**Hand-over after the visit: tool merchant, workshop range**

The customer sells to toolrooms, repair shops and technical schools. Their buyers keep getting small jobs with angled faces and holes, and they pack the work up on wedges. They want a machine vise that both swivels and tilts, for milling, drilling and light grinding. It should be a mid-priced tool: sound, with spare parts, but no precision instrument. They expect to take 1,500 a year.

What it has to do:

- Hold work up to 65 mm thick and 90 mm long, with at least 35 mm from the bed to the top of the jaws.
- Squeeze with at least 6 kN when the operator pulls 150 N at the end of the handle, and stay tight when he lets go.
- Tilt from level to 90 degrees and swivel all the way round. Both angles are set by hand and read to one degree, and both lock with an ordinary spanner.
- Stand up to milling cuts of 1 kN, up to 100 mm from either axis.

What it has to fit:

- Machine tables with 14 mm T-slots, using M12 table bolts. It must line up with the slot without a dial gauge for everyday work.
- Small tables: the base may be at most 200 mm wide across the slot.
- Little height under the spindle: the jaw tops may be at most 175 mm above the table when level.
- One person lifts it on and off, so 20 kg at most.

It lives in coolant, oil and chips. Coolant must not stand in it. Everything is moved by hand, with no power or air. The jaw faces get knocked and worn, so the shop must be able to change them.

**Design reasoning**

**What the loads amount to**

Three loads matter. The squeeze is at least 6 kN and runs in a closed loop through jaws, screw and bed. A cut of 1 kN at 100 mm puts 100 N m on either angle lock. The hand puts 150 N on the handle. The height limit of 175 mm has to hold a base, a swivel, a tilt and a jaw on top of each other, so it drives the layout.

**Where the tilt axis goes**

Trunnion pins are the simple way to tilt. Under the bed, some 70 mm below the jaw tops, they would throw the work about 70 mm sideways and down over 90 degrees. Level with the work, their cheeks would stand beside the jaws, in the way of long parts and of the cutter.

I use a cradle. Two curved rails under the body, 102 mm in outer radius, slide in two concave seats. Their centre needs no pin, so it can lie 8 mm below the jaw tops, and the work stays near the axis. The height adds up as 32 mm of base, 115 mm from there to the tilt axis and 8 mm above it: 155 mm.

**Pinching the rails**

An arched plate on each side stands with its heel on the turret and its toe on the rail, with an M10 bolt between. At 35 N m the bolt pulls about 35 / (0.2 × 0.010) = 17.5 kN, and the toe gets just over half, 8.9 kN. With friction of 0.12 at the toe (radius 88) and at the seat (radius 102), the two sides hold 2 × 0.12 × 8.9 × (88 + 102) = about 406 N m, against 100.

A pin in the turret stops the body at -2 and 92 degrees. The angle is read on the near rail, where a degree is 1.8 mm long.

**Locking the swivel**

One central M10 bolt would hold only about 0.12 × 17.5 kN × 64 mm = 134 N m, and the body's belly passes 2.5 mm above the turret floor, so no spanner could reach its nut. Two M10 T-bolts in a ring groove of 64 mm radius hold 0.12 × 35 kN × 64 mm = 269 N m, counting only the turret's face. Their nuts sit between the cheeks. The T-heads enter through a 27 mm hole in the underside, so the groove's lips stay whole. A 25 mm pivot centres the turret. The dial is 166 mm across, so a degree is 1.4 mm.

**Screw travels, nut stays**

A screw held in a bearing at the bed's end would keep the handle in one place. But the jaw is 150 mm long, and at full opening it runs 42 mm past the bed's end. A bearing wall would need a bed longer by that and its own thickness.

So the nut is fixed in the bed, and the screw pushes the jaw through a sleeve on its rear face. The thread is Tr18 × 4. Its lead angle is atan(4 / (π × 16)) = 4.5 degrees, below the friction angle of about 7, so it holds by itself.

The handle's 151 mm gives 150 N × 0.151 m = 22.7 N m. At friction 0.12, thread and thrust face take 1.65 + 1.43 mm of effective radius, so the force is 22.7 / 0.00308 = 7.4 kN. The screw's weakest section, 13 mm across, then sees 7,400 / 133 = 56 MPa of tension. With the thread's 12 N m of torque that makes about 74 MPa combined, against a yield of about 300 for C45. A bronze washer takes the thrust at 7,400 / 205 = 36 MPa. A pinned collar draws the jaw back.

**Guiding the jaw**

The jaw straddles a bed 70 mm wide with 0.08 mm of side play. Two C45 slide plates reach 7 mm under the bed's edges and leave 0.05 mm of lift. They come off for adjustment. The jaw plates are 100 × 32 × 11 mm in 42CrMo4 at 50 HRC, each on two M6 screws. The jaw tops stand 41 mm above the bed, and the jaw meets the nut at 76 mm of opening.

**Iron for the big pieces**

Base, turret, body, sliding jaw and sleeve are sand cast in grey iron, and the handle in ductile iron. At 1,500 a year patterns pay for themselves, while milling these hollow shapes from solid would waste most of the block. Casting asks for draft, fillets and 2.5 mm of stock on machined faces.

The body carries the squeeze in tension and bending, so it is GJL-300, stress-relieved before its ways are cut. I estimate about 60 MPa in the fixed jaw's root radius and 50 beside the nut's bore at 6 kN, and nearly a quarter more at 7.4 kN, against a tensile strength of 300 in the test bar.

The clamp plates are forged in 42CrMo4 and hardened to 40 HRC. Jaw plates and slide plates are cut from flat bar and ground. Screw, collar and pivot are turned from bar. The nut is ductile iron, sawn and turned. The thrust washer is cut from 2 mm sheet. Four screw plugs are moulded in nitrile rubber, 0.3 mm wider than the counterbores they seal.

**Bought parts**

T-bolts, nuts, washers, hexagon and socket screws and spring pins are standard sizes. The M12 table bolts and 14 mm keys belong to the machine, so the user supplies them.

**Putting it together**

1. Press the pivot into the base. Feed the T-bolts up from below and swing them round the groove. Lower the turret, then fit washers, nuts and pins.
2. Pass washer and sleeve over the screw, then pin the collar.
3. Screw the fixed jaw plate to the body and press plugs over its screws, with a wire beside each to let the air out. Set in the loose nut. Lower the jaw, with its plate on, over the nut and fit the slide plates.
4. Run the screw into the nut, screw the sleeve to the jaw and plug its screws too. Tighten the nut's M8 screw last, so that the nut lines itself up.
5. Lay the body in the cradle. Slide in the clamp plates, fit their bolts and slip on the handle.

**Check against the brief**

- Work 65 mm thick, 90 long, 35 deep: met, with 76, 100 and 41 mm.
- 6 kN from 150 N: to be tested. The screw gives 7.4 kN oiled, but only 6.1 kN at friction 0.15, and the jaw loses a little of that on its ways. A hand 30 mm short of the end gets only about 5.9 kN. At the higher friction no margin is left, so the handle's arm must grow before release, by a length to be worked out with the loss on the ways.
- Stays tight: met, 4.5 degrees of lead against about 7 of friction.
- Tilt 0 to 90 and full swivel, read to one degree, locked by spanner: met, with -2 to 92 degrees of tilt, marks 1.8 and 1.4 mm apart and 16 mm hexagons.
- Cuts of 1 kN at 100 mm: swivel met, 269 against 100 N m. Tilt is met with the toes fully on the rails. At 90 degrees the rails end 6 mm past the bolts, so each toe bears on 22 of its 32 mm. How far the clamp plates tip there is to be worked out. That position is to be tested, and until then takes light cuts only.
- 14 mm T-slots, M12 bolts, alignment: met, with slots 15 mm wide and seats for 14 mm keys. The user fits the keys, and the jaws are then as true as the dial is read. Whether keys should come with the vise is still to be asked of the customer.
- Base width 200 mm: met, 180.
- Jaw tops 175 mm: met, 155.
- Mass 20 kg: met on an estimate of 16.6 kg, to be weighed. My own aim was 15.
- No standing coolant: missed at the scoop that makes room for the sleeve in the bed's end. Once the body is tilted it slopes down to its front wall, 6 mm high, and at 10 degrees it can hold nearly 4 ml. Before release it needs a 6.6 mm hole close to that wall, down through the body. Met elsewhere. Two 6.6 mm holes drain the seats' lowest points through turret and base. The stop pin is a slotted tube, and a blind hole would hold about 0.7 ml in its lower 18 mm, so a third 6.6 mm hole leads on through the turret floor into the base's recess, which the same two holes empty. At 90 degrees of tilt the counterbores in the fixed jaw's plate and in the sleeve face up, so rubber plugs fill them flush. A scriber lifts them out to reach the screws. In that position coolant would also collect in the sliding jaw, on the inside of its front wall, so a notch 20 mm wide and 5 mm high goes right through the wall at the bed, below the jaw plate. The handle's arm is solid, as a hollow one would save only 0.09 kg and hold coolant whenever the body is tilted.
- Replaceable jaw faces: met, each plate comes off with two M6 screws.
- Mid price: not costed. The cost at 1,500 a year must be worked out, and the customer must name a target.

Some weak spots stay open until the customer has judged them. The handle swings 30 mm below the sole when level, so it must overhang the table or be moved on by a flat. If the body is lifted by the tail alone it can wedge, so the slack under the clamps at which it still slides freely must be worked out. Nothing that slides is sealed, and the jaw's notch lets fine chips in, so ways and rails need cleaning and oil. The thrust washer and the plugs wear and are spare parts.

One I do not accept, so setting the tilt safely is missed: with the clamps slack nothing holds the body up, and its tail can drop on a hand. Before release it needs a brake in the turret that holds it at any angle without the clamps, on oily rails and with the heaviest work. Still to be worked out are the turning moment of body, jaw and work about the tilt axis, the force that holds it through oil, and the brake's place in the turret. The model still lacks this brake, and also the scoop's drain and the handle's longer arm.

design.py (build123d, millimetres) builds the pieces and their assembly, and ends with product, the parts list, where each made piece names the folder of its shop programs. Its other words: bodies: what moves as one, the first standing still; joins: how the copies of a body hold; joints: a tree, each at 0 in the pose drawn; holds_by: the pair that keeps a setting, or hand, or load; stops: copies that meet at the end of a range; couples: gears, screws, belts and cables; order: each copy with the way it comes from, and how far; show: about six seconds of the product at work; stands: false if it is held, hung or bolted down; mounted: what a wall, door or bench holds; comes_out: pulls right out; edge: stands at a table's edge; carries: the load of its use; yearly: how many are made in a year; spec: the ratings, loads, sizes and flows of such a product; turn: leaves its place by turning.

FILE: design.py
"""Tilting swivel machine vise: jaws 100 x 41, opening 75, tilt 0 to 90 degrees, swivel 360 degrees."""
from math import cos, radians, sin, sqrt, tan

from build123d import *


# Castings and fits
STOCK, DRAFT, CAST_R, FORGE_STOCK, FORGE_DRAFT = 2.5, 1.2, 4, 1, 5
PLAY, WAY_PLAY, TIGHT, SQUARE_PLAY, GRIND = 0.05, 0.08, 0.035, 0.15, 0.15
MOUTH = 0.8  # lead-in of reamed bores, which also clears a turned shoulder's radius
CLEAR, COUNTERBORE, BOLT_CLEAR = 6.6, 12, 11  # for M6 screws and M10 bolts (ISO 273)
KEY_TAP, PLATE_TAP, STRIP_TAP, EAR_TAP = 10, 10.5, 12, 13  # depths of M6 threads

# Base
BASE_H, FLANGE_T, FLANGE_L, FLANGE_R, FLANGE_SLANT = 32, 14, 232, 90, 25
DIAL_R, DIAL_H, DIAL_SLANT = 83, 12, 20
SLOT_W, SLOT_X = 15, 103  # open slots for M12 bolts in 14 mm table T-slots (ISO 299)
KEY_W, KEY_DEPTH, KEY_X = 14, 4, 84  # seats for 14 mm table keys
RECESS_R, RECESS_TOP, RECESS_UNDER, SOLE_R, SOLE_RELIEF = 47, 3, 13, 76, 5
RING_R, THROAT_W, LIP_H, ROOM_W, ROOM_H = 64, 12.5, 12, 20, 10  # ring groove for DIN 787 size 12 bolts, whose heads hang clear of the floor when slack
LOAD_D, LOAD_BEVEL = 27, 2  # the bolts' loading hole; its bevel lifts a head that has sunk into it
PIVOT_D, PIVOT_OUT, PRESS_D, PIVOT_IN, RUN_OUT = 25, 17, 20, 18, 3  # the pivot is pressed in to its shoulder
PIVOT_BOSS_R, PIVOT_BOSS_DOWN = 17, 0.5
DRAIN_Y = 35  # two holes drain the seats' lowest points through turret and base, and hold both on the mill
TICKS = {10: 7, 5: 5, 1: 3.5}  # length of every 10th, 5th and single degree
TICK_DEPTH, DIAL_TICK_W, DIAL_TICK_DEPTH = 0.2, 0.7, 0.15

# Turret
RIM_H, FLOOR_H, CHEEK_R, CHEEK_SLANT, CHEEK_H = 15, 16.5, 80, 3, 44
CHEEK_IN, CHEEK_OUT, WALL_R, WALL_ANGLE = 34, 63, 89, 30
PAD_W, PAD_IN, SEAT_W = 42, 53, 16
INDEX_ANGLE, INDEX_L, FACET_SLANT, FACET_MARGIN = 32, 12, 45, 5.5  # the tilt scale's index line, on a milled facet at the wall's end
SPOT_D, SPOT_Z, WASHER_T = 25, 15, 2  # spot faces under the washers
STOP_X, STOP_D, STOP_L, STOP_Z = 43, 12, 45, 4  # the tilt stop pin stands on a ledge around its drain
STOP_BOSS_D, STOP_BOSS_H, STOP_LIP_Z = 24, 22, 35  # its boss, and the level at which the body's blunt lip meets it
TILT_H = 115  # tilt axis above the turret's underside

# Body, about the tilt axis
RAIL_R, RAIL_IN_R, BELLY_R, HORN_R = 102, 88, 96, 70
BODY_HALF, RAIL_W, WEB_HALF, LAND_W = 49, 10, 24, 12
TOP_Z, BRIDGE_Z, BED_Z, KEEL_Z, RAIL_END_Z = 6, -2, -33, -71, -74
SEAT_X, HORN_X, KEEL_X, BED_END_X, TAIL_Z = -54, -49, 106, 152, -63
ROOT_R, ROOT_DEPTH = 4, 0.5  # the groove at the fixed jaw's root is one milled radius that ends under the plate
WAY_W, WAY_T, WAY_IN, NECK_X, NECK_Z = 70, 12, 27, -30, -42
HOLLOW_W, CORE_R = 28, 122  # the hollow in the belly
HOLLOW_Z, HOLLOW_X, HOLLOW_R = -47, 20, 72  # its roof is high in the middle, and just clears the stop pin under the fixed jaw
TILT_RANGE = (-2, 92)  # two degrees of overtravel at each end
SCOOP_X, SCOOP_W, SCOOP_DEPTH = 106, 40, 6  # room for the sleeve in the bed's end
TILT_TICKS = range(-6, 104)

# Jaw plates and sliding jaw, from its plate seat and the bed
JAW_W, JAW_H, PLATE_T, PLATE_H, PLATE_HOLES, PLATE_GRIP = 100, 41, 11, 32, 62, 3
PLATE_BEVEL = 1  # clears the corner of the plate's seat
GAP, OPENING = 10.5, 76  # the jaws' gap as drawn, and at the stop
JAW_L, LEDGE, RIM_W, SUNK = 150, 2, 15, 2.5
PANEL_FRONT_Z, PANEL_REAR_Z, RAMP = 8, 26, 12
POCKET_W, POCKET_H, ROOM_OVER_W, FRONT_WALL, END_WALL, ARCH_W = 50, 32, 74, 10, 15, 32
STRIP_L, STRIP_W, STRIP_T, STRIP_HOLES, STRIP_Y = 100, 22, 5.8, 74, 42.5
NOTCH_W, NOTCH_H = 20, 5  # drains the inside of the front wall at 90 degrees of tilt
PLUG_H, PLUG_CAP, PLUG_BORE = 7, 2, 10.2  # plugs over the sunk M6 screws that face up at 90 degrees

# Screw, nut, sleeve and handle
SCREW_H, THREAD_D, LEAD = 15, 18, 4  # Tr18 x 4 (ISO 2904)
THREAD_FROM, THREAD_TO, RELIEF_D, RELIEF_L = -138, -23, 13, 8
JOURNAL_D, SHOULDER_D, SHOULDER_L, SHANK_D, SHANK_END, SQUARE = 20, 26.5, 8, 18, 54, 14
LEAD_IN = 1.5  # on the square and in the handle's socket
THRUST_D, THRUST_BORE, THRUST_T, OIL_D, OIL_MOUTH, OIL_Z = 26.6, 21, 2, 3, 5, 17.5  # thrust washer and the sleeve's oil hole
NUT_L, NUT_W, NUT_H, STEM_D, STEM_L, STEM_HOLE = 30, 40, 29, 20, 18, 19
STEM_AHEAD = 3  # the stem stands forward of the nut's middle, where the body is deeper
STEM_TAP, STEM_CLEAR, STEM_COUNTERBORE, STEM_SEAT_Z = 15, 9, 15, -68  # for the M8 screw that holds the nut down
COLLAR_D, COLLAR_L, PIN_D, END_PLAY = 28, 14, 6, 0.4
SLEEVE_L, BOSS_D, SEAT_D, EAR_T, EAR_GRIP, EAR_R, EAR_HOLES = 31, 32, 27, 12, 4, 10, 52
HUB_D, HUB_L, PILOT_D, ARM_L, ARM_ANGLE = 28, 24, 14.5, 151, 38
ARM_W, TIP_W, ARM_T, TIP_T = 26, 17, 15, 9.5

# Clamp plate, from its bolt and the pad
CLAMP_Y, CLAMP_W, TOE_Y, TOE_W, HEEL_W = 61, 32, 18.5, 5, 5
ARCH_H, CROWN_H, EDGE_H, CROWN_W = 2, 9, 4, 12
DOWEL_Y, DOWEL_D, DOWEL_L, DOWEL_OUT, DOWEL_HOLE = 72, 4, 12, 3.5, 10

# Worked out
LEAN = tan(radians(DRAFT))
PAD_H = TILT_H - RAIL_IN_R
BRIDGE_Y = WAY_W / 2 + STOCK
LANDS = [(BRIDGE_Y + 0.5, -100, -70), (WEB_HALF + 0.5, -84, 45)]  # floor, and angles from straight down: over the bridge, then below it
LEDGE_Z = JAW_H - PLATE_H
PLATE_Z = JAW_H - PLATE_H / 2
JAW_X = SEAT_X + 2 * PLATE_T + GAP
NUT_X = JAW_X - GAP + OPENING + FRONT_WALL + (NUT_H + STOCK) * LEAN + NUT_L / 2
STEM_X = NUT_X - STEM_AHEAD
STRIP_X = STRIP_L / 2 - LEDGE
SHOULDER_X = SLEEVE_L - SHOULDER_L
FACET = Pos(Z=TILT_H) * Rot(Y=-INDEX_ANGLE) * Pos(0, 0.3 - BODY_HALF, -RAIL_R) * Rot(X=FACET_SLANT)
PIN_X = -END_PLAY - COLLAR_L / 2
LOW = (Align.CENTER, Align.CENTER, Align.MIN)
HIGH = (Align.CENTER, Align.CENTER, Align.MAX)


def tick_length(degree):
    return next(length for step, length in TICKS.items() if degree % step == 0)


def around(r, angle):
    """The point r from the tilt axis, angle degrees from straight down toward the handle."""
    return r * sin(radians(angle)), -r * cos(radians(angle))


def in_body(x, z, tilt):
    """Where a point that is fixed to the turret lies in the body at that tilt."""
    c, s = cos(radians(tilt)), sin(radians(tilt))
    return x * c + z * s, z * c - x * s


def outline(*points):
    """A closed outline; a third number rounds that corner."""
    with BuildSketch(mode=Mode.PRIVATE) as sketch:
        with BuildLine():
            Polyline([p[:2] for p in points], close=True)
        make_face()
        for x, y, *radius in points:
            if radius:
                fillet(sketch.vertices().sort_by_distance((x, y))[0], radius[0])
    return sketch.sketch


def tapped(depth, d=6, core=5):
    """A blind thread down from the origin, drilled 2 deeper."""
    with BuildPart(mode=Mode.PRIVATE) as hole:
        Cylinder(d / 2, depth, align=HIGH)
        Cylinder(core / 2, depth + 2, align=HIGH)
    return hole.part


def tick(length, width=2 * TICK_DEPTH, depth=TICK_DEPTH):
    """An engraved vee from the origin along +x, in a face that looks along +z."""
    with BuildPart(mode=Mode.PRIVATE) as vee:
        with BuildSketch(Plane.YZ.offset(-1)):
            Polygon((-width, depth), (0, -depth), (width, depth), align=None)
        extrude(amount=length + 1)
    return vee.part


def base_form():
    """The base as its pattern draws, with stock on sole, top and dial."""
    foot_r, top = DIAL_R + DIAL_H * tan(radians(DIAL_SLANT)), BASE_H + STOCK
    tangent = FLANGE_R * sin(radians(FLANGE_SLANT)), FLANGE_R * cos(radians(FLANGE_SLANT))
    corner = FLANGE_L / 2, tangent[1] - (FLANGE_L / 2 - tangent[0]) * tan(radians(FLANGE_SLANT))
    with BuildPart() as base:
        with BuildSketch(Plane.XY.offset(-STOCK)) as plan:
            with BuildLine():
                Polyline((FLANGE_L / 2, 0), corner, tangent)
                RadiusArc(tangent, (0, FLANGE_R), -FLANGE_R)
                mirror(about=Plane.YZ)
                mirror(about=Plane.XZ)
            make_face()
            fillet([v for v in plan.vertices() if abs(v.X) > SLOT_X and abs(v.Y) > 1], 6)
            with GridLocations(2 * SLOT_X + 30, 0, 2, 1):
                SlotCenterToCenter(30, SLOT_W, mode=Mode.SUBTRACT)
        extrude(amount=top + STOCK, taper=DRAFT)
        with BuildSketch(Plane.XZ):
            add(outline((0, -STOCK), (FLANGE_L, -STOCK), (FLANGE_L, FLANGE_T), (foot_r + 0.2, FLANGE_T, CAST_R), (foot_r - 0.5, top),
                        (RECESS_R + 1, top), (RECESS_R, BASE_H - RECESS_TOP, CAST_R), (PIVOT_BOSS_R, BASE_H - RECESS_TOP, 2), (PIVOT_BOSS_R - 1, top), (0, top)))
        revolve(axis=Axis.Z, mode=Mode.INTERSECT)
        sides = [f for f in base.faces() if f.bounding_box().min.Z < 0 < f.bounding_box().max.Z]
        fillet({e for f in sides for e in f.edges() if e.bounding_box().min.Z > FLANGE_T - 1}, 1.5)
    return base.part


def base_core():
    # The relief under the base
    with BuildPart() as core:
        with BuildSketch(Plane.XZ):
            add(outline((0, -STOCK), (SOLE_R, -STOCK), (SOLE_R - 1, SOLE_RELIEF, CAST_R), (RECESS_R, SOLE_RELIEF, 3), (RECESS_R - 1, RECESS_UNDER, CAST_R), (0, RECESS_UNDER)))
        revolve(axis=Axis.Z)
    return core.part


def make_base():
    lip_z, slant = BASE_H - LIP_H, tan(radians(DIAL_SLANT))
    with BuildPart() as base:
        add(base_form())
        add(base_core(), mode=Mode.SUBTRACT)
        split(bisect_by=Plane.XY)
        with BuildSketch(Plane.XZ):  # top and dial
            add(outline((0, BASE_H), (DIAL_R, BASE_H), (DIAL_R + (DIAL_H + 1) * slant, BASE_H - DIAL_H - 1), (FLANGE_L, 2 * BASE_H), (0, 2 * BASE_H)))
            with Locations((RING_R, lip_z)):  # ring groove
                Rectangle(THROAT_W, LIP_H + 1, align=(Align.CENTER, Align.MIN))
                Rectangle(ROOM_W, ROOM_H, align=(Align.CENTER, Align.MAX))
        revolve(axis=Axis.Z, mode=Mode.SUBTRACT)
        with Locations((0, RING_R)):
            Cylinder(LOAD_D / 2, lip_z, align=LOW, mode=Mode.SUBTRACT)
        with Locations((0, RING_R, lip_z - ROOM_H - LOAD_BEVEL)):
            Cone(LOAD_D / 2, LOAD_D / 2 + LOAD_BEVEL + 0.5, LOAD_BEVEL + 0.5, align=LOW, mode=Mode.SUBTRACT)
        with Locations((0, 0, BASE_H - PIVOT_BOSS_DOWN)):
            Cylinder(PIVOT_BOSS_R, STOCK, align=LOW, mode=Mode.SUBTRACT)
            CounterSinkHole(PRESS_D / 2, PRESS_D / 2 + MOUTH, counter_sink_angle=90)
        with GridLocations(0, 2 * DRAIN_Y, 1, 2):
            Hole(CLEAR / 2)
        Box(FLANGE_L, KEY_W, KEY_DEPTH, align=LOW, mode=Mode.SUBTRACT)
        with Locations(*[Location((x, 0, KEY_DEPTH), (180, 0, 0)) for x in (-KEY_X, KEY_X)]):
            add(tapped(KEY_TAP), mode=Mode.SUBTRACT)
        dial = Pos(DIAL_R, 0, BASE_H) * Rot(Y=90 - DIAL_SLANT)
        add([Rot(Z=a) * dial * tick(tick_length(a), DIAL_TICK_W, DIAL_TICK_DEPTH) for a in range(360)], mode=Mode.SUBTRACT)
    return base.part


def turret_casting():
    seat_r, wall_in = RAIL_R - STOCK, BODY_HALF - STOCK
    tilt = Plane.XZ.shift_origin((0, 0, TILT_H))
    with BuildPart() as cradle:  # the room over a seat, less the guide wall beside it
        with BuildSketch(tilt):
            Circle(seat_r)
        extrude(amount=FLANGE_L / 2)
        with Locations(tilt.offset(BODY_HALF + 2)):  # beyond the wall's ends the cheek falls away
            Cone(seat_r, seat_r + 5, 12, align=LOW)
        with BuildSketch(Plane.YZ):
            add(outline((-wall_in + 5, 0), (-wall_in + 5, TILT_H - RAIL_R), (-wall_in, TILT_H - RAIL_R + 5, 4), (-wall_in - 0.3, TILT_H - WALL_R), (-2 * DIAL_R, TILT_H - WALL_R), (-2 * DIAL_R, 0)))
        wall = revolve(axis=Axis((0, 0, TILT_H), (0, 1, 0)), revolution_arc=2 * WALL_ANGLE, mode=Mode.PRIVATE)
        add(wall.rotate(Axis((0, 0, TILT_H), (0, 1, 0)), -WALL_ANGLE), mode=Mode.SUBTRACT)
    with BuildPart() as cheek:
        with BuildSketch(Plane.XY.offset(RIM_H)):
            half = [(DIAL_R, -CHEEK_IN), (DIAL_R, -CHEEK_OUT), (PAD_W / 2, -CHEEK_OUT, 5), (PAD_W / 2, -FLANGE_R)]
            add(outline(*[(-x, *rest) for x, *rest in half], *half[::-1]))
        extrude(amount=CHEEK_H - RIM_H, taper=CHEEK_SLANT)
        add(cradle.part, mode=Mode.SUBTRACT)
        fillet([e for e in cheek.edges() if e.bounding_box().min.Z > PAD_H - 1 and -CHEEK_R < e.center().Y < 3 - CHEEK_OUT and abs(e.center().X) < WALL_R / 2 + 5], 2)
        with BuildSketch(Plane.XY.offset(RIM_H)):  # clamp pad
            with Locations((0, -PAD_IN)):
                Rectangle(PAD_W - 1, FLANGE_R - PAD_IN - 1, align=(Align.CENTER, Align.MAX))
        extrude(amount=PAD_H + STOCK - RIM_H, taper=2 * CHEEK_SLANT)
    with BuildPart() as turret:
        with Locations((0, 0, FLOOR_H)):
            Cylinder(FLANGE_L / 2, FLOOR_H + STOCK, align=HIGH)
        add([cheek.part, mirror(cheek.part, Plane.XZ, mode=Mode.PRIVATE)])
        with Locations((STOP_X, 0, FLOOR_H)):
            Cone(STOP_BOSS_D / 2, STOP_BOSS_D / 2 - 0.5, STOP_BOSS_H - FLOOR_H, align=LOW)
        fillet([e for e in turret.edges() if abs(e.center().Z - FLOOR_H) < 0.01 and e.length < 4 * DIAL_R], 3)
        with BuildSketch(Plane.XY.offset(-STOCK)):
            Circle(DIAL_R + STOCK)
        extrude(amount=2 * CHEEK_H, taper=CHEEK_SLANT, mode=Mode.INTERSECT)
    return turret.part


def make_turret():
    with BuildPart() as turret:
        add(turret_casting())
        with BuildSketch(Plane.XZ):
            add(outline((PIVOT_D / 2, MOUTH), (PIVOT_D / 2 + MOUTH, 0), (DIAL_R - 0.5, 0), (DIAL_R, 0.5), (DIAL_R, RIM_H - 0.8), (DIAL_R - 0.8, RIM_H), (CHEEK_R, RIM_H, 0.8),
                        (CHEEK_R - (CHEEK_H - RIM_H) * tan(radians(CHEEK_SLANT)), CHEEK_H), (PIVOT_D / 2, CHEEK_H)))
        revolve(axis=Axis.Z, mode=Mode.INTERSECT)
        with Locations((0, 0, TILT_H)):  # both seats and their guide walls
            for side in (-1, 1):
                with Locations((0, side * (BODY_HALF + PLAY - SEAT_W / 2))):
                    Cylinder(RAIL_R, SEAT_W, rotation=(90, 0, 0), mode=Mode.SUBTRACT)
        with Locations((0, 0, PAD_H)):  # clamp pads
            Box(PAD_W, 2 * DIAL_R, CHEEK_H, align=LOW, mode=Mode.SUBTRACT)
            with GridLocations(0, 2 * CLAMP_Y, 1, 2):
                Hole(10 / 2)
            with GridLocations(0, 2 * DOWEL_Y, 1, 2):
                Hole(DOWEL_D / 2, DOWEL_HOLE)
        with GridLocations(0, 2 * DRAIN_Y, 1, 2):
            Hole(CLEAR / 2)
        with Locations((STOP_X, 0, STOP_Z)):
            Cylinder(STOP_D / 2, STOP_L, align=LOW, mode=Mode.SUBTRACT)
            Hole(CLEAR / 2)  # drains into the base's recess
        with Locations((-RING_R, 0, SPOT_Z), (RING_R, 0, SPOT_Z)):
            Cylinder(SPOT_D / 2, RIM_H, align=LOW, mode=Mode.SUBTRACT)
            Hole(BOLT_CLEAR / 2)
        add(Plane((0, -DIAL_R, 0), x_dir=(0, 0, 1), z_dir=(0, -1, 0)) * tick(TICKS[10]), mode=Mode.SUBTRACT)  # the dial's index
        with Locations(FACET * Pos(X=-FACET_MARGIN)):
            Box(2 * INDEX_L, 3 * INDEX_L, 2 * INDEX_L, align=(Align.MIN, Align.CENTER, Align.MIN), mode=Mode.SUBTRACT)
        add(FACET * Rot(Z=-90) * tick(INDEX_L), mode=Mode.SUBTRACT)
    return turret.part


def body_form():
    """The body as its pattern draws to both sides, before the core takes out the belly; drawn lying on its side."""
    top, bed, end, way = TOP_Z + STOCK, BED_Z + STOCK, BED_END_X + STOCK, BED_Z - WAY_T - STOCK
    with BuildPart() as ledges:  # the bridge over the clamp's groove, and the way
        with BuildSketch(Plane.XY.offset(WEB_HALF)):
            add(outline((-end, BRIDGE_Z), (SEAT_X, BRIDGE_Z), (SEAT_X, NECK_Z), (NECK_X, NECK_Z, 6), (NECK_X + 7, way, 6), (3 * end, way), (3 * end, end), (-end, end)))
        extrude(amount=BRIDGE_Y - WEB_HALF, taper=DRAFT)
    with BuildPart() as recess:
        with BuildSketch(Plane.XY.offset(-BODY_HALF - 2 * STOCK)):
            Circle(RAIL_IN_R - STOCK + 0.3)
            add(outline((0, 0), (0, RAIL_END_Z), (2 * end, RAIL_END_Z), (2 * end, 0)))
            with BuildSketch(mode=Mode.SUBTRACT):
                Circle(HORN_R)
                split(bisect_by=Plane.YZ.offset(HORN_X - 1), keep=Keep.BOTTOM)
        extrude(amount=BODY_HALF + 2 * STOCK - WEB_HALF, taper=DRAFT)
        mirror(about=Plane.XY, mode=Mode.REPLACE)
        add(ledges.part, mode=Mode.SUBTRACT)
        fillet(recess.faces().sort_by(Axis.Z)[0].edges(), 3)
    with BuildPart() as body:
        with BuildSketch():
            Circle(RAIL_R + STOCK + 0.5)
            add(outline((0, 0), (0, KEEL_Z), (KEEL_X, KEEL_Z, 60), (end, TAIL_Z, CAST_R), (end, 0)))
            add(outline((-end, top), (HORN_X + STOCK, top), (HORN_X + STOCK, bed, CAST_R), (2 * end, bed), (2 * end, end), (-end, end)), mode=Mode.SUBTRACT)
        extrude(amount=BODY_HALF + STOCK, taper=DRAFT)
        add(recess.part, mode=Mode.SUBTRACT)
        mirror(about=Plane.XY)
    return body.part.rotate(Axis.X, 90)


def body_core():
    """The relief between the rails, and the hollow whose end walls meet the stop pin."""
    half = BODY_HALF - RAIL_W
    with BuildPart() as core:
        with BuildSketch():
            add(outline((BELLY_R, -half + 1, 5), (RAIL_R, -half), (CORE_R, -half), (CORE_R, half), (RAIL_R, half), (BELLY_R, half - 1, 5)))
        revolve(axis=Axis.Y)
        with BuildSketch(Plane.XZ):
            add(outline((0, KEEL_Z + 1), (BED_END_X, KEEL_Z + 1), (BED_END_X, BED_END_X), (0, BED_END_X)))
        extrude(amount=BODY_HALF, both=True, mode=Mode.SUBTRACT)
        with BuildPart() as hollow:
            with BuildSketch(Plane.XZ):
                tip, lip = STOP_Z + STOP_L - TILT_H, STOP_LIP_Z - TILT_H
                front = [in_body(STOP_X - STOP_D / 2, z, TILT_RANGE[1]) for z in (-RAIL_R, tip + 6)]
                rear = [in_body(STOP_X + STOP_D / 2 + x, z, TILT_RANGE[0]) for x, z in ((0, tip + 6), (0, lip), (STOP_BOSS_D, lip))]
                add(outline(front[0], (*front[1], 6), (*around(HOLLOW_R, -42), 30), (*around(HOLLOW_R, -24), 15), (-HOLLOW_X / 2, HOLLOW_Z, 10), (HOLLOW_X, HOLLOW_Z, 10),
                            (*rear[0], 6), (*rear[1], 2), rear[2], around(CORE_R - 5, 15), around(CORE_R - 5, -30)))
            extrude(amount=HOLLOW_W / 2, both=True)
            fillet([e for e in hollow.edges() if abs(e.center().Y) > 1], 5)
    return core.part


def make_body():
    way = (WAY_W - WAY_PLAY) / 2
    with BuildPart() as side:  # what is cut from each side
        for floor, start, end in LANDS:  # the rail's inner face is milled true for the clamp's toe
            with BuildPart() as land:
                with BuildSketch(Plane.XZ.offset(floor)):
                    SlotArc(Edge.make_circle(RAIL_IN_R - LAND_W / 2, start_angle=270 + start, end_angle=270 + end), LAND_W)
                extrude(amount=BODY_HALF, dir=(0, -1, 0))
                fillet(land.faces().sort_by(Axis.Y)[-1].edges(), 3)
        with BuildSketch(Plane.XY.offset(BED_Z - WAY_T - 2 * STOCK)):  # the way's edge
            with Locations((HORN_X + 1, -way)):
                RectangleRounded(2 * BED_END_X, 20, 8, align=(Align.MIN, Align.MAX))
        extrude(amount=2 * WAY_T)
        with Locations((NECK_X, -WAY_IN, BED_Z - WAY_T + PLAY)):  # and its underside
            Box(2 * BED_END_X, WAY_T, WAY_T / 2, align=(Align.MIN, Align.MAX, Align.MAX))
    with BuildPart() as body:
        add(body_form())
        add(body_core(), mode=Mode.SUBTRACT)
        with BuildSketch(Plane.XZ):  # rails, top, plate seat, bed and end
            Circle(RAIL_R)
            add(outline((0, 0), (0, RAIL_END_Z + 2), (BED_END_X, RAIL_END_Z + 2), (BED_END_X, 0)))
            add(outline((-RAIL_R, TOP_Z), (SEAT_X, TOP_Z), (SEAT_X, BED_Z + LEDGE_Z), (HORN_X + ROOT_R, BED_Z + LEDGE_Z), (HORN_X + ROOT_R, BED_Z),
                        (BED_END_X, BED_Z), (BED_END_X, RAIL_R), (-RAIL_R, RAIL_R)), mode=Mode.SUBTRACT)
            with Locations((HORN_X + ROOT_R, BED_Z - ROOT_DEPTH + JAW_H / 2)):
                SlotOverall(JAW_H, 2 * ROOT_R, rotation=90, mode=Mode.SUBTRACT)
        extrude(amount=BODY_HALF, both=True, mode=Mode.INTERSECT)
        add([side.part, mirror(side.part, Plane.XZ, mode=Mode.PRIVATE)], mode=Mode.SUBTRACT)
        with BuildSketch(Plane.XY.offset(BED_Z)):
            with Locations((SCOOP_X, 0)):
                RectangleRounded(BED_END_X, SCOOP_W, 10, align=(Align.MIN, Align.CENTER))
        extrude(amount=-SCOOP_DEPTH, mode=Mode.SUBTRACT)
        with Locations((STEM_X, 0, BED_Z)):
            CounterSinkHole(STEM_D / 2, STEM_D / 2 + MOUTH, STEM_HOLE, counter_sink_angle=90)
            Hole(STEM_CLEAR / 2)
        with Locations((STEM_X, 0, STEM_SEAT_Z)):
            Cylinder(STEM_COUNTERBORE / 2, NUT_H, align=HIGH, mode=Mode.SUBTRACT)
        with Locations(Plane.YZ.offset(SEAT_X)):
            with Locations((-PLATE_HOLES / 2, BED_Z + PLATE_Z), (PLATE_HOLES / 2, BED_Z + PLATE_Z)):
                add(tapped(PLATE_TAP), mode=Mode.SUBTRACT)
        scale_face = Plane((0, -BODY_HALF, -RAIL_R), x_dir=(0, 0, 1), z_dir=(0, -1, 0)).location
        add([Rot(Y=a - INDEX_ANGLE) * scale_face * tick(tick_length(a)) for a in TILT_TICKS], mode=Mode.SUBTRACT)
    return body.part


def jaw_form():
    front, rear, sole, top = -LEDGE - STOCK, JAW_L + STOCK, -WAY_T - STOCK, JAW_H - 0.5
    with BuildPart() as panel:  # the sunk panel of a side
        with BuildSketch(Plane.XZ.offset(JAW_W / 2 - 2 * SUNK)):
            start, end = RIM_W + 2 * SUNK, JAW_L - RIM_W - 2 * SUNK
            add(outline((start - 1, 2 * JAW_H), (start + 1, PANEL_FRONT_Z, 3), (end - 1, PANEL_REAR_Z, 3), (end + 1, 2 * JAW_H)))
        extrude(amount=3 * SUNK, taper=-45)
    with BuildPart() as jaw:
        with BuildSketch(Plane.XY.offset(sole)):
            with Locations((front, 0)):
                Rectangle(rear - front, JAW_W + 0.5, align=(Align.MIN, Align.CENTER))
        extrude(amount=top - sole, taper=DRAFT)
        add([panel.part, mirror(panel.part, Plane.XZ, mode=Mode.PRIVATE)], mode=Mode.SUBTRACT)
        sides = [f for f in jaw.faces() if abs(f.center().Y) > JAW_W / 2 - 1 and f.area > JAW_L]
        fillet([e for f in sides for e in f.edges() if 0 < e.center().Z < top - 1 and RIM_W < e.center().X < JAW_L], CAST_R)
        with BuildSketch(Plane.XZ):  # the top is sunk between two rims
            add(outline((RIM_W - 3, 2 * JAW_H), (RIM_W - 3, top + 0.2), (RIM_W + RAMP, top - SUNK), (end, top - SUNK), (end + 2 * SUNK + 1, top + 1), (end, 2 * JAW_H)))
        extrude(amount=JAW_W, both=True, mode=Mode.SUBTRACT)
        with BuildSketch(Plane.YZ):  # the roof between the panels
            half = JAW_W / 2 - SUNK
            add(outline((-half - 0.4, 0), (-half + 0.4, top - 2, 2.5), (half - 0.4, top - 2, 2.5), (half + 0.4, 0)))
        extrude(amount=JAW_L)
    return jaw.part


def jaw_core():
    """The room for screw and nut, the arch for the collar and the channel over the bed."""
    sole, half = -WAY_T - STOCK, WAY_W / 2 - STOCK
    with BuildPart() as core:
        with BuildSketch(Plane.XY.offset(-STOCK)):
            with Locations((FRONT_WALL, 0)):
                RectangleRounded(JAW_L - FRONT_WALL - END_WALL, POCKET_W, 6, align=(Align.MIN, Align.CENTER))
        extrude(amount=POCKET_H + STOCK, taper=DRAFT)
        fillet(core.edges().group_by(Axis.Z)[-1], 3)
        with BuildPart():  # over the ways it widens, for even walls
            with Locations((JAW_L / 2, 0, POCKET_H - 1)):
                Box(JAW_L - 2 * END_WALL - 12, ROOM_OVER_W, POCKET_H - 8, align=HIGH)
            fillet(edges(), 5)
        with BuildSketch(Plane.YZ.offset(JAW_L - 2 * END_WALL)):
            add(outline((-ARCH_W / 2 - 1, sole), (-ARCH_W / 2, POCKET_H - 0.5, 15), (ARCH_W / 2, POCKET_H - 0.5, 15), (ARCH_W / 2 + 1, sole)))
        extrude(amount=3 * END_WALL, dir=(1, 0, 0))
        with BuildSketch(Plane.YZ.offset(-END_WALL)):
            add(outline((-half - 0.3, sole), (-half, -STOCK, 3), (half, -STOCK, 3), (half + 0.3, sole)))
        extrude(amount=JAW_L + 2 * END_WALL, dir=(1, 0, 0))
    return core.part


def make_sliding_jaw():
    with BuildPart() as jaw:
        add(jaw_form())
        add(jaw_core(), mode=Mode.SUBTRACT)
        with BuildSketch(Plane.XZ):  # sole, ledge, plate seat and rear face
            add(outline((-LEDGE, -WAY_T), (-LEDGE, LEDGE_Z), (0, LEDGE_Z), (0, JAW_H), (JAW_L, JAW_H), (JAW_L, -WAY_T)))
        extrude(amount=JAW_W, both=True, mode=Mode.INTERSECT)
        Box(3 * JAW_L, WAY_W, WAY_T, align=HIGH, mode=Mode.SUBTRACT)
        Box(4 * FRONT_WALL, NOTCH_W, NOTCH_H, align=LOW, mode=Mode.SUBTRACT)
        with Locations(Location((0, 0, PLATE_Z), (0, -90, 0))):
            with GridLocations(0, PLATE_HOLES, 1, 2):
                add(tapped(PLATE_TAP), mode=Mode.SUBTRACT)
        with Locations(Location((JAW_L, 0, SCREW_H), (0, 90, 0))):
            with GridLocations(0, EAR_HOLES, 1, 2):
                add(tapped(EAR_TAP), mode=Mode.SUBTRACT)
        with Locations(Location((STRIP_X, 0, -WAY_T), (180, 0, 0))):
            with GridLocations(STRIP_HOLES, 2 * STRIP_Y, 2, 2):
                add(tapped(STRIP_TAP), mode=Mode.SUBTRACT)
    return jaw.part


def make_jaw_plate():
    with BuildPart() as plate:
        Box(JAW_W, PLATE_H, PLATE_T, align=LOW)
        chamfer(plate.edges().group_by(Axis.Z)[0].sort_by(Axis.Y)[0], PLATE_BEVEL)
        with Locations((0, 0, PLATE_T)):
            with GridLocations(PLATE_HOLES, 0, 2, 1):
                CounterBoreHole(CLEAR / 2, COUNTERBORE / 2, PLATE_T - PLATE_GRIP)
        fillet([e for e in plate.edges().filter_by(GeomType.CIRCLE) if e.radius > CLEAR / 2 + 1 and e.center().Z < PLATE_T - 1], 0.5)
    return plate.part


def make_slide_plate():
    with BuildPart() as strip:
        with Locations((0, JAW_W / 2 - STRIP_W / 2 - STRIP_Y)):
            Box(STRIP_L, STRIP_W, STRIP_T, align=HIGH)
        with GridLocations(STRIP_HOLES, 0, 2, 1):
            Hole(CLEAR / 2)
    return strip.part


def clamp_arch(sole):
    """All that lies under the clamp plate, whose feet stand at that level."""
    start, end = CLAMP_Y - CHEEK_R + HEEL_W, TOE_Y - TOE_W
    with BuildPart() as under:
        with BuildSketch(Plane.YZ):
            with BuildLine():
                Polyline((start - 2, sole), (-CLAMP_Y, sole), (-CLAMP_Y, -CLAMP_W), (CLAMP_Y, -CLAMP_W), (CLAMP_Y, sole), (end + 2, sole))
                SagittaArc((start - 2, sole), (end + 2, sole), ARCH_H - sole)
            make_face()
        extrude(amount=CLAMP_Y, both=True)
    return under.part


def clamp_forging():
    """Heel toward -y on the turret's pad, toe toward +y on the rail."""
    heel, crown = CLAMP_Y - CHEEK_R, CROWN_W / 2
    with BuildPart() as clamp:
        with BuildSketch(Plane.XY.offset(-FORGE_STOCK)) as plan:
            with Locations((0, TOE_Y)):
                Rectangle(CLAMP_W + 1, CLAMP_Y, align=(Align.CENTER, Align.MAX))
            with Locations((0, CLAMP_Y)):  # the heel follows the turret's rim
                Circle(CHEEK_R, mode=Mode.INTERSECT)
            fillet(plan.vertices(), 2)
        extrude(amount=2 * CROWN_H, taper=FORGE_DRAFT)
        with BuildSketch(Plane.YZ):
            with BuildLine():
                TangentArc((-crown, CROWN_H), (heel, EDGE_H), tangent=(-1, 0))
                Line((-crown, CROWN_H), (crown, CROWN_H))
                TangentArc((crown, CROWN_H), (TOE_Y, EDGE_H), tangent=(1, 0))
                Polyline((TOE_Y, EDGE_H), (TOE_Y + 1, -CROWN_H), (heel - 1, -CROWN_H), (heel, EDGE_H))
            make_face()
        extrude(amount=CLAMP_W, both=True, mode=Mode.INTERSECT)
        add(clamp_arch(-FORGE_STOCK), mode=Mode.SUBTRACT)
    return clamp.part


def make_clamp_plate():
    with BuildPart() as clamp:
        add(clamp_forging())
        split(bisect_by=Plane.XY)
        with BuildSketch(Plane.XZ):  # the toe has the rail's curve
            Rectangle(CLAMP_W + 2, 2 * CROWN_H)
            with Locations((0, RAIL_IN_R)):
                Circle(RAIL_IN_R, mode=Mode.SUBTRACT)
        extrude(amount=-TOE_Y, mode=Mode.SUBTRACT)
        Hole(BOLT_CLEAR / 2)
        with Locations((0, CLAMP_Y - DOWEL_Y)):
            Cylinder(DOWEL_D / 2 + 0.25, DOWEL_OUT + 0.5, align=LOW, mode=Mode.SUBTRACT)
    return clamp.part


def make_lead_screw():
    """Along z, from the jaw's rear face."""
    end, r = SHANK_END + HUB_L, THREAD_D / 2
    with BuildPart() as screw:
        with BuildSketch(Plane.XZ):
            add(outline((0, THREAD_FROM), (r - 2.5, THREAD_FROM), (r, THREAD_FROM + 2.5), (r, THREAD_TO), (RELIEF_D / 2, THREAD_TO), (RELIEF_D / 2, THREAD_TO + RELIEF_L),
                        ((JOURNAL_D - PLAY) / 2, THREAD_TO + RELIEF_L), ((JOURNAL_D - PLAY) / 2, SHOULDER_X), (SHOULDER_D / 2, SHOULDER_X),
                        (SHOULDER_D / 2, SLEEVE_L), (SHANK_D / 2, SLEEVE_L, 0.8), (SHANK_D / 2, end - 1), (SHANK_D / 2 - 1, end), (0, end)))
        revolve(axis=Axis.Z)
        with BuildPart(mode=Mode.INTERSECT) as square:
            with Locations((0, 0, SHANK_END)):
                Box(SQUARE - SQUARE_PLAY, SQUARE - SQUARE_PLAY, HUB_L, align=LOW)
                Cylinder(SHOULDER_D, SHANK_END - THREAD_FROM, align=HIGH)
            chamfer(square.edges().group_by(Axis.Z)[-1], LEAD_IN)
        with Locations(Plane.YZ.shift_origin((0, 0, PIN_X))):
            Hole(PIN_D / 2)
    return screw.part


def make_lead_nut():
    """Its stem is a slip fit in the bed, so that it lines itself up with the lead screw before it is screwed down."""
    with BuildPart() as nut:
        Box(NUT_L, NUT_W, NUT_H, align=LOW)
        with Locations((-STEM_AHEAD, 0)):
            Cylinder((STEM_D - PLAY) / 2, STEM_L, align=HIGH)
        chamfer(nut.edges().sort_by(Axis.Z)[0], 1)
        with Locations(Plane.YZ.shift_origin((0, 0, SCREW_H))):
            Hole(THREAD_D / 2)
        with Locations(Location((-STEM_AHEAD, 0, -STEM_L), (180, 0, 0))):
            add(tapped(STEM_TAP, 8, 6.8), mode=Mode.SUBTRACT)
    return nut.part


def sleeve_casting():
    with BuildPart() as sleeve:
        with BuildSketch(Plane.XY.offset(-STOCK)):
            ear, hub = EAR_HOLES / 2, BOSS_D / 2 + 2.5
            nx = (hub - EAR_R) / ear  # the flanks touch both circles
            ny = sqrt(1 - nx * nx)
            with BuildLine():
                RadiusArc((ear + EAR_R, 0), (ear + EAR_R * nx, EAR_R * ny), -EAR_R)
                Line((ear + EAR_R * nx, EAR_R * ny), (hub * nx, hub * ny))
                RadiusArc((hub * nx, hub * ny), (0, hub), -hub)
                mirror(about=Plane.YZ)
                mirror(about=Plane.XZ)
            make_face()
        extrude(amount=EAR_T + STOCK, taper=DRAFT)
        with BuildSketch(Plane.XY.offset(EAR_T)):
            Circle(BOSS_D / 2 + 0.3)
        extrude(amount=SLEEVE_L + STOCK - EAR_T, taper=DRAFT)
        fillet(sleeve.faces().filter_by(Plane.XY).sort_by(Axis.Z)[1].edges(), 0.9)
    return sleeve.part


def make_sleeve():
    with BuildPart() as sleeve:
        add(sleeve_casting())
        Box(2 * EAR_HOLES, EAR_HOLES, SLEEVE_L, align=LOW, mode=Mode.INTERSECT)
        with Locations((0, 0, SLEEVE_L)):
            CounterBoreHole(JOURNAL_D / 2, SEAT_D / 2, SHOULDER_L + THRUST_T)
        with Locations(Plane((0, BOSS_D / 2, OIL_Z), z_dir=(0, 1, 0))):
            CounterSinkHole(OIL_D / 2, OIL_MOUTH / 2, BOSS_D / 2, counter_sink_angle=90)
        with Locations((0, 0, EAR_T)):
            with GridLocations(EAR_HOLES, 0, 2, 1):
                CounterBoreHole(CLEAR / 2, COUNTERBORE / 2, EAR_T - EAR_GRIP)
    return sleeve.part


def make_screw_plug():
    """Down from the face that it fills; moulded 0.3 wider than its counterbore, but drawn with a press fit's grip only."""
    with BuildPart() as plug:
        Cylinder((COUNTERBORE + TIGHT) / 2, PLUG_H, align=HIGH)
        with Locations((0, 0, -PLUG_CAP)):
            Cylinder(PLUG_BORE / 2, PLUG_H, align=HIGH, mode=Mode.SUBTRACT)
    return plug.part


def make_thrust_washer():
    with BuildPart() as washer:
        Cylinder(THRUST_D / 2, THRUST_T, align=LOW)
        Hole(THRUST_BORE / 2)
    return washer.part


def make_collar():
    with BuildPart() as collar:
        Cylinder(COLLAR_D / 2, COLLAR_L)
        chamfer(collar.edges().filter_by(GeomType.CIRCLE), 0.5)
        Hole(JOURNAL_D / 2)
        with Locations(Plane.YZ):
            Hole(PIN_D / 2)
    return collar.part


def make_pivot():
    with BuildPart() as pivot:
        Cylinder(PRESS_D / 2 - 0.5, RUN_OUT, align=HIGH)  # run-out for the grinding wheel
        with Locations((0, 0, -RUN_OUT)):
            Cylinder((PRESS_D + TIGHT) / 2, PIVOT_IN - RUN_OUT, align=HIGH)
        Cylinder((PIVOT_D - PLAY) / 2, PIVOT_OUT, align=LOW)
        ends = pivot.edges().filter_by(GeomType.CIRCLE).sort_by(Axis.Z)
        chamfer([ends[0], ends[-1]], 1)
    return pivot.part


def handle_casting():
    """The arm lies along x and the hub along z; both halves draw from the middle plane."""
    root, tip = ARM_W / 2, TIP_W / 2
    with BuildPart() as handle:
        arm = outline((0, -root, 3), (ARM_L + tip, -tip, tip - 0.5), (ARM_L + tip, tip, tip - 0.5), (0, root, 3))
        extrude(arm, amount=ARM_T / 2, dir=(0, 0, 1), taper=2 * DRAFT)
        split(bisect_by=Plane((0, 0, ARM_T / 2), z_dir=(ARM_T - TIP_T, 0, 2 * ARM_L)), keep=Keep.BOTTOM)
        fillet(handle.faces().sort_by(Axis.Z)[-1].edges(), 1.2)
        with BuildSketch(Plane.XZ):
            add(outline((0, 0), (HUB_D / 2, 0), (HUB_D / 2 - 0.5, HUB_L / 2, 2), (0, HUB_L / 2)))
        revolve(axis=Axis.Z)
        mirror(about=Plane.XY)
    return handle.part


def make_handle():
    with BuildPart() as handle:
        add(handle_casting())
        with Locations(Plane.XY.offset(HUB_L / 2), (-Plane.XY).offset(HUB_L / 2)):
            CounterSinkHole(PILOT_D / 2, SQUARE / 2 + LEAD_IN, counter_sink_angle=90)
        Box(SQUARE, SQUARE, HUB_L, mode=Mode.SUBTRACT)
    return handle.part


def make_socket_screw(d, length, head, key):
    """ISO 4762."""
    with BuildPart() as screw:
        Cylinder(head / 2, d, align=LOW)
        chamfer(screw.edges().sort_by(Axis.Z)[-1], 0.5)
        Cylinder(d / 2, length, align=HIGH)
        with BuildSketch(Plane.XY.offset(d)):
            RegularPolygon(key / 2, 6, major_radius=False)
        extrude(amount=-0.55 * d, mode=Mode.SUBTRACT)
    return screw.part


def hexagon(flats, height):
    with BuildPart(mode=Mode.PRIVATE) as head:
        Cylinder(flats * 0.58, height, align=LOW)
        chamfer(head.edges().filter_by(GeomType.CIRCLE), flats * 0.08)
        with BuildSketch():
            RegularPolygon(flats / 2, 6, major_radius=False)
        extrude(amount=height, mode=Mode.INTERSECT)
    return head.part


def make_bolt(d, length, flats, height):
    """ISO 4017."""
    with BuildPart() as bolt:
        add(hexagon(flats, height))
        Cylinder(d / 2, length, align=HIGH)
    return bolt.part


def make_swivel_nut():
    """ISO 4032 M10."""
    with BuildPart() as nut:
        add(hexagon(16, 8.4))
        Hole(5)
    return nut.part


def make_washer():
    """BS 4320 form C, M10."""
    with BuildPart() as washer:
        Cylinder(12, WASHER_T, align=LOW)
        Hole(10.5 / 2)
    return washer.part


def make_t_bolt():
    """DIN 787 M10 x 12 x 40, from the face of its head that bears."""
    with BuildPart() as bolt:
        Box(18, 18, 7, align=HIGH)
        Box(11.7, 11.7, 7, align=LOW)
        Cylinder(5, 40, align=LOW)
        chamfer(bolt.edges().sort_by(Axis.Z)[-1], 1)
    return bolt.part


def make_spring_pin(d, length):
    # ISO 8752, as squeezed into its hole; the slit is left out
    with BuildPart() as pin:
        Cylinder(d / 2, length, align=LOW)
        chamfer(pin.edges().filter_by(GeomType.CIRCLE), d / 10)
        Hole(0.3 * d)
    return pin.part

AXIS_Z = BASE_H + TILT_H
SCREW_AT = [JAW_X + JAW_L, 0, AXIS_Z + BED_Z + SCREW_H]

if __name__ == "__main__":
    sides = [Rot(Z=0), Rot(Z=180)]
    on_turret, on_body, on_jaw = Pos(Z=BASE_H), Pos(Z=AXIS_Z), Pos(JAW_X, 0, AXIS_Z + BED_Z)
    on_sleeve = Plane(SCREW_AT, x_dir=(0, 1, 0), z_dir=(1, 0, 0)).location
    on_screw = on_sleeve * Rot(Z=-90 - ARM_ANGLE)
    on_plates = [Plane((SEAT_X, 0, AXIS_Z + BED_Z + PLATE_Z), x_dir=(0, 1, 0), z_dir=(1, 0, 0)).location,
                 on_jaw * Plane((0, 0, PLATE_Z), x_dir=(0, -1, 0), z_dir=(-1, 0, 0)).location]
    on_strips = [on_jaw * Pos(STRIP_X, 0, -WAY_T) * side * Pos(Y=STRIP_Y) for side in sides]
    on_pads = [on_turret * side * Pos(0, -CLAMP_Y, PAD_H) for side in sides]
    on_spots = [on_turret * side * Pos(-RING_R, 0, SPOT_Z) for side in sides]
    t_bolt, washer, swivel_nut, dowel = make_t_bolt(), make_washer(), make_swivel_nut(), make_spring_pin(DOWEL_D, DOWEL_L)
    jaw_plate, slide_plate, clamp_plate = make_jaw_plate(), make_slide_plate(), make_clamp_plate()
    plate_screw, sleeve_screw = make_socket_screw(6, 12, 10, 5), make_socket_screw(6, 16, 10, 5)
    screw_plug = make_screw_plug()
    slide_screw, clamp_bolt = make_bolt(6, 16, 10, 4), make_bolt(10, 25, 16, 6.4)
    assembly = Compound(children=[
        Location() * make_base(),  # Base-1
        on_turret * Pos(Z=-PIVOT_BOSS_DOWN) * make_pivot(),  # Pivot-1
        on_turret * make_turret(),  # Turret-1
        *[at * Pos(Z=-SPOT_Z - LIP_H) * t_bolt for at in on_spots],  # T-bolt
        *[at * washer for at in on_spots],  # Washer
        *[at * Pos(Z=WASHER_T) * swivel_nut for at in on_spots],  # Swivel nut
        *[at * Pos(0, CLAMP_Y - DOWEL_Y, DOWEL_OUT - DOWEL_L) * dowel for at in on_pads],  # Dowel
        on_turret * Pos(STOP_X, 0, STOP_Z) * make_spring_pin(STOP_D, STOP_L),  # Stop pin-1
        *[at * clamp_plate for at in on_pads],  # Clamp plate
        *[at * Pos(Z=CROWN_H) * clamp_bolt for at in on_pads],  # Clamp bolt
        on_body * make_body(),  # Body-1
        on_body * Pos(NUT_X, 0, BED_Z) * make_lead_nut(),  # Lead nut-1
        on_body * Pos(STEM_X, 0, STEM_SEAT_Z) * Rot(X=180) * make_socket_screw(8, 30, 13, 6),  # Nut screw-1
        on_jaw * make_sliding_jaw(),  # Sliding jaw-1
        *[at * jaw_plate for at in on_plates],  # Jaw plate
        *[at * Pos(x * PLATE_HOLES / 2, 0, PLATE_GRIP) * plate_screw for at in on_plates for x in (-1, 1)],  # Plate screw
        *[at * slide_plate for at in on_strips],  # Slide plate
        *[at * Pos(x * STRIP_HOLES / 2, 0, -STRIP_T) * Rot(X=180) * slide_screw for at in on_strips for x in (-1, 1)],  # Slide screw
        on_sleeve * make_sleeve(),  # Sleeve-1
        *[on_sleeve * Pos(x * EAR_HOLES / 2, 0, EAR_GRIP) * sleeve_screw for x in (-1, 1)],  # Sleeve screw
        *[at * Pos(x * pitch / 2, 0, face) * screw_plug for at, pitch, face in ((on_plates[0], PLATE_HOLES, PLATE_T), (on_sleeve, EAR_HOLES, EAR_T)) for x in (-1, 1)],  # Screw plug
        on_sleeve * Pos(Z=SHOULDER_X - THRUST_T) * make_thrust_washer(),  # Thrust washer-1
        on_screw * make_lead_screw(),  # Lead screw-1
        on_screw * Pos(Z=PIN_X) * make_collar(),  # Collar-1
        on_screw * Pos(-COLLAR_D / 2, 0, PIN_X) * Rot(Y=90) * make_spring_pin(PIN_D, COLLAR_D),  # Spring pin-1
        on_screw * Pos(Z=SHANK_END + HUB_L / 2) * make_handle(),  # Handle-1
    ])


def copies(name, count):
    return [f"{name}-{n + 1}" for n in range(count)]


def made(folder, material, finish, **more):
    return {"folder": folder, "material": material, "finish": finish, **more}


def spring_pin(d, length):
    return {"bought": f"ISO 8752 spring pin {d} x {length}", "material": "spring steel", "finish": BLACK}


def thread(male, d, pitch, start, end):
    return [{"male": male, "d": d, "pitch": pitch, "from": start, "to": end}]


PAINT, BLACK = "#70747a paint", "blackened steel"  # hammer paint on cast faces only; machined faces are bare and oiled
UP, DOWN, REAR, FRONT = [0, 0, 1], [0, 0, -1], [1, 0, 0], [-1, 0, 0]
TURN = 360 / LEAD  # degrees of the handle for 1 mm
product = {
    "name": "Tilting swivel machine vise",
    "yearly": 1500,
    "pieces": {
        "Base": made("base", "cast iron", PAINT),
        "Turret": made("turret", "cast iron", PAINT),
        "Body": made("body", "cast iron GJL-300", PAINT),
        "Sliding jaw": made("sliding_jaw", "cast iron", PAINT),
        "Sleeve": made("sleeve", "cast iron", PAINT),
        "Handle": made("handle", "ductile iron", "#8c8e90 paint"),
        "Jaw plate": made("jaw_plate", "alloy steel 42CrMo4", "steel"),
        "Slide plate": made("slide_plate", "steel C45", BLACK),
        "Clamp plate": made("clamp_plate", "alloy steel 42CrMo4", BLACK),
        # The trapezoidal thread of screw and nut is cut, but drawn as a plain cylinder
        "Lead screw": made("lead_screw", "steel C45", BLACK, threads=thread(True, THREAD_D, LEAD, [0, 0, THREAD_FROM], [0, 0, THREAD_TO])),
        "Lead nut": made("lead_nut", "ductile iron", "cast iron", threads=thread(False, THREAD_D, LEAD, [-NUT_L / 2, 0, SCREW_H], [NUT_L / 2, 0, SCREW_H])),
        "Thrust washer": made("thrust_washer", "phosphor bronze", "bronze"),
        "Collar": made("collar", "free-cutting steel 11SMnPb30", BLACK),
        "Pivot": made("pivot", "steel C45", "steel"),
        "Screw plug": made("screw_plug", "nitrile rubber", "#26282a rubber"),
        "T-bolt": {"bought": "DIN 787 T-slot bolt M10 x 12 x 40, class 8.8", "material": "steel", "finish": BLACK, "threads": thread(True, 10, 1.5, [0, 0, 40], [0, 0, 10])},
        "Washer": {"bought": "BS 4320 form C washer M10", "material": "steel", "finish": BLACK},
        "Swivel nut": {"bought": "ISO4032 M10", "finish": BLACK},
        "Clamp bolt": {"bought": "ISO4017 M10x25", "finish": BLACK},
        "Dowel": spring_pin(DOWEL_D, DOWEL_L),
        "Stop pin": spring_pin(STOP_D, STOP_L),
        "Plate screw": {"bought": "ISO4762 M6x12", "finish": BLACK},
        "Slide screw": {"bought": "ISO4017 M6x16", "finish": BLACK},
        "Sleeve screw": {"bought": "ISO4762 M6x16", "finish": BLACK},
        "Nut screw": {"bought": "ISO4762 M8x30", "finish": BLACK},
        "Spring pin": spring_pin(PIN_D, COLLAR_D),
    },
    "bodies": {
        "base": ["Base-1", "Pivot-1"],
        "turret": ["Turret-1", "Stop pin-1", *[c for name in ("T-bolt", "Washer", "Swivel nut", "Dowel", "Clamp plate", "Clamp bolt") for c in copies(name, 2)]],
        "body": ["Body-1", "Lead nut-1", "Nut screw-1", "Jaw plate-1", "Plate screw-1", "Plate screw-2", "Screw plug-1", "Screw plug-2"],
        "jaw": ["Sliding jaw-1", "Jaw plate-2", "Plate screw-3", "Plate screw-4", *copies("Slide plate", 2), *copies("Slide screw", 4), "Sleeve-1", "Thrust washer-1", *copies("Sleeve screw", 2), "Screw plug-3", "Screw plug-4"],
        "screw": ["Lead screw-1", "Collar-1", "Spring pin-1"],
        "handle": ["Handle-1"],
    },
    "joins": [["Pivot-1", "Base-1", "press"], ["Dowel-1", "Turret-1", "press"], ["Dowel-2", "Turret-1", "press"],
              ["Stop pin-1", "Turret-1", "press"], ["Spring pin-1", "Lead screw-1", "press"], ["Spring pin-1", "Collar-1", "press"],
              ["Screw plug-1", "Jaw plate-1", "press"], ["Screw plug-2", "Jaw plate-1", "press"],
              ["Screw plug-3", "Sleeve-1", "press"], ["Screw plug-4", "Sleeve-1", "press"]],
    "joints": [
        # Both T-bolts lock the swivel and both clamp plates the tilt; nuts and bolts are drawn tight, and are slackened to move
        {"name": "swivel", "type": "hinge", "on": "base", "moves": "turret", "at": [0, 0, BASE_H], "axis": UP, "holds_by": ["T-bolt-1", "Base-1"]},
        {"name": "tilt", "type": "hinge", "on": "turret", "moves": "body", "at": [0, 0, AXIS_Z], "axis": [0, -1, 0], "range": list(TILT_RANGE), "holds_by": ["Clamp plate-1", "Body-1"]},
        {"name": "jaw", "type": "slide", "on": "body", "moves": "jaw", "at": SCREW_AT, "axis": REAR, "range": [-GAP, OPENING - GAP]},
        {"name": "screw", "type": "hinge", "on": "jaw", "moves": "screw", "at": SCREW_AT, "axis": REAR, "range": [-GAP * TURN, (OPENING - GAP) * TURN]},
        {"name": "handle", "type": "slide", "on": "screw", "moves": "handle", "at": SCREW_AT, "axis": REAR, "range": [0, HUB_L + 2], "comes_out": True},
    ],
    "stops": [*[{"joint": "tilt", "at": end, "between": ["Body-1", "Stop pin-1"]} for end in TILT_RANGE],
              {"joint": "jaw", "at": -GAP, "between": ["Jaw plate-2", "Jaw plate-1"]},
              {"joint": "jaw", "at": OPENING - GAP, "between": ["Sliding jaw-1", "Lead nut-1"]},
              {"joint": "handle", "at": 0, "between": ["Handle-1", "Lead screw-1"]}],
    "couples": [{"follows": "jaw", "drive": "screw", "ratio": 1 / TURN, "between": ["Lead nut-1", "Lead screw-1"]}],
    "order": [
        {"put": ["Base-1"]},
        {"put": ["Pivot-1"], "from": UP, "travel": 30},
        {"put": ["T-bolt-1"], "turn": {"at": [0, 0, 0], "axis": UP, "angle": -90}, "from": DOWN, "travel": 70},
        {"put": ["T-bolt-2"], "turn": {"at": [0, 0, 0], "axis": UP, "angle": 90}, "from": DOWN, "travel": 70},
        {"put": ["Turret-1"], "from": UP, "travel": 40},
        {"put": copies("Washer", 2), "from": UP, "travel": 30},
        {"put": copies("Swivel nut", 2), "from": UP, "travel": 30},
        {"put": [*copies("Dowel", 2), "Stop pin-1"], "from": UP, "travel": 25},
        {"group": "spindle", "steps": [
            {"put": ["Lead screw-1"]},
            {"put": ["Thrust washer-1"], "from": FRONT, "travel": 170},
            {"put": ["Sleeve-1"], "from": FRONT, "travel": 175},
            {"put": ["Collar-1"], "from": FRONT, "travel": 145},
            {"put": ["Spring pin-1"], "from": [0, -sin(radians(ARM_ANGLE)), -cos(radians(ARM_ANGLE))], "travel": 35}]},
        {"group": "slide", "steps": [
            {"put": ["Sliding jaw-1"]},
            {"put": ["Jaw plate-2"], "from": FRONT, "travel": 20},
            {"put": ["Plate screw-3", "Plate screw-4"], "from": FRONT, "travel": 25}]},
        {"group": "vise", "steps": [
            {"put": ["Body-1"]},
            {"put": ["Jaw plate-1"], "from": UP, "travel": 40},
            {"put": ["Plate screw-1", "Plate screw-2"], "from": REAR, "travel": 25},
            {"put": ["Screw plug-1", "Screw plug-2"], "from": REAR, "travel": 25},
            {"put": ["Lead nut-1"], "from": UP, "travel": 30},
            {"put": ["@slide"], "from": UP, "travel": 60},
            {"put": ["Slide plate-1"], "from": [0, 1, 0], "travel": 30},
            {"put": ["Slide plate-2"], "from": [0, -1, 0], "travel": 30},
            {"put": copies("Slide screw", 4), "from": DOWN, "travel": 17},
            {"put": ["@spindle"], "from": REAR, "travel": 165},
            {"put": copies("Sleeve screw", 2), "from": REAR, "travel": 30},
            {"put": ["Screw plug-3", "Screw plug-4"], "from": REAR, "travel": 30},
            {"put": ["Nut screw-1"], "from": DOWN, "travel": 45}]},
        {"put": ["@vise"], "from": UP, "travel": 50},
        {"put": ["Clamp plate-1"], "path": [[0, 0, 5], [0, -40, 0]]},
        {"put": ["Clamp plate-2"], "path": [[0, 0, 5], [0, 40, 0]]},
        {"put": copies("Clamp bolt", 2), "from": UP, "travel": 30},
        {"put": ["Handle-1"], "from": REAR, "travel": 30},
    ],
    "show": [{"move": {"tilt": 55}, "seconds": 1.4}, {"move": {"screw": 40 * TURN}, "seconds": 1.8, "steady": True}, {"move": {"swivel": 45}, "seconds": 1},
             {"move": {"screw": -GAP * TURN}, "seconds": 2, "steady": True}],
    "stands": False,
    "mounted": ["Base-1"],
    "edge": [1, 0, FLANGE_L / 2 + 20],  # untilted, the handle swings 30 below the sole: it overhangs the table, or is moved on by a flat
    "carries": [{"on": ["Jaw plate-1"], "newtons": 1000}],  # a milling cut
    "spec": {"work": [{"drive": "screw", "by": "arm", "out": "jaw", "travel": 75, "newtons": 6000}],
             "loads": [{"joint": "screw", "newton_metres": 23}, {"on": "Jaw plate-1", "newtons": 1000, "way": FRONT}],
             "mates": [["Base-1", "open slots for two table bolts"], ["Base-1", "seats for 14 mm table keys"], ["Base-1", "M6"]],
             "size": [None, None, 155], "grams": 15000},
}
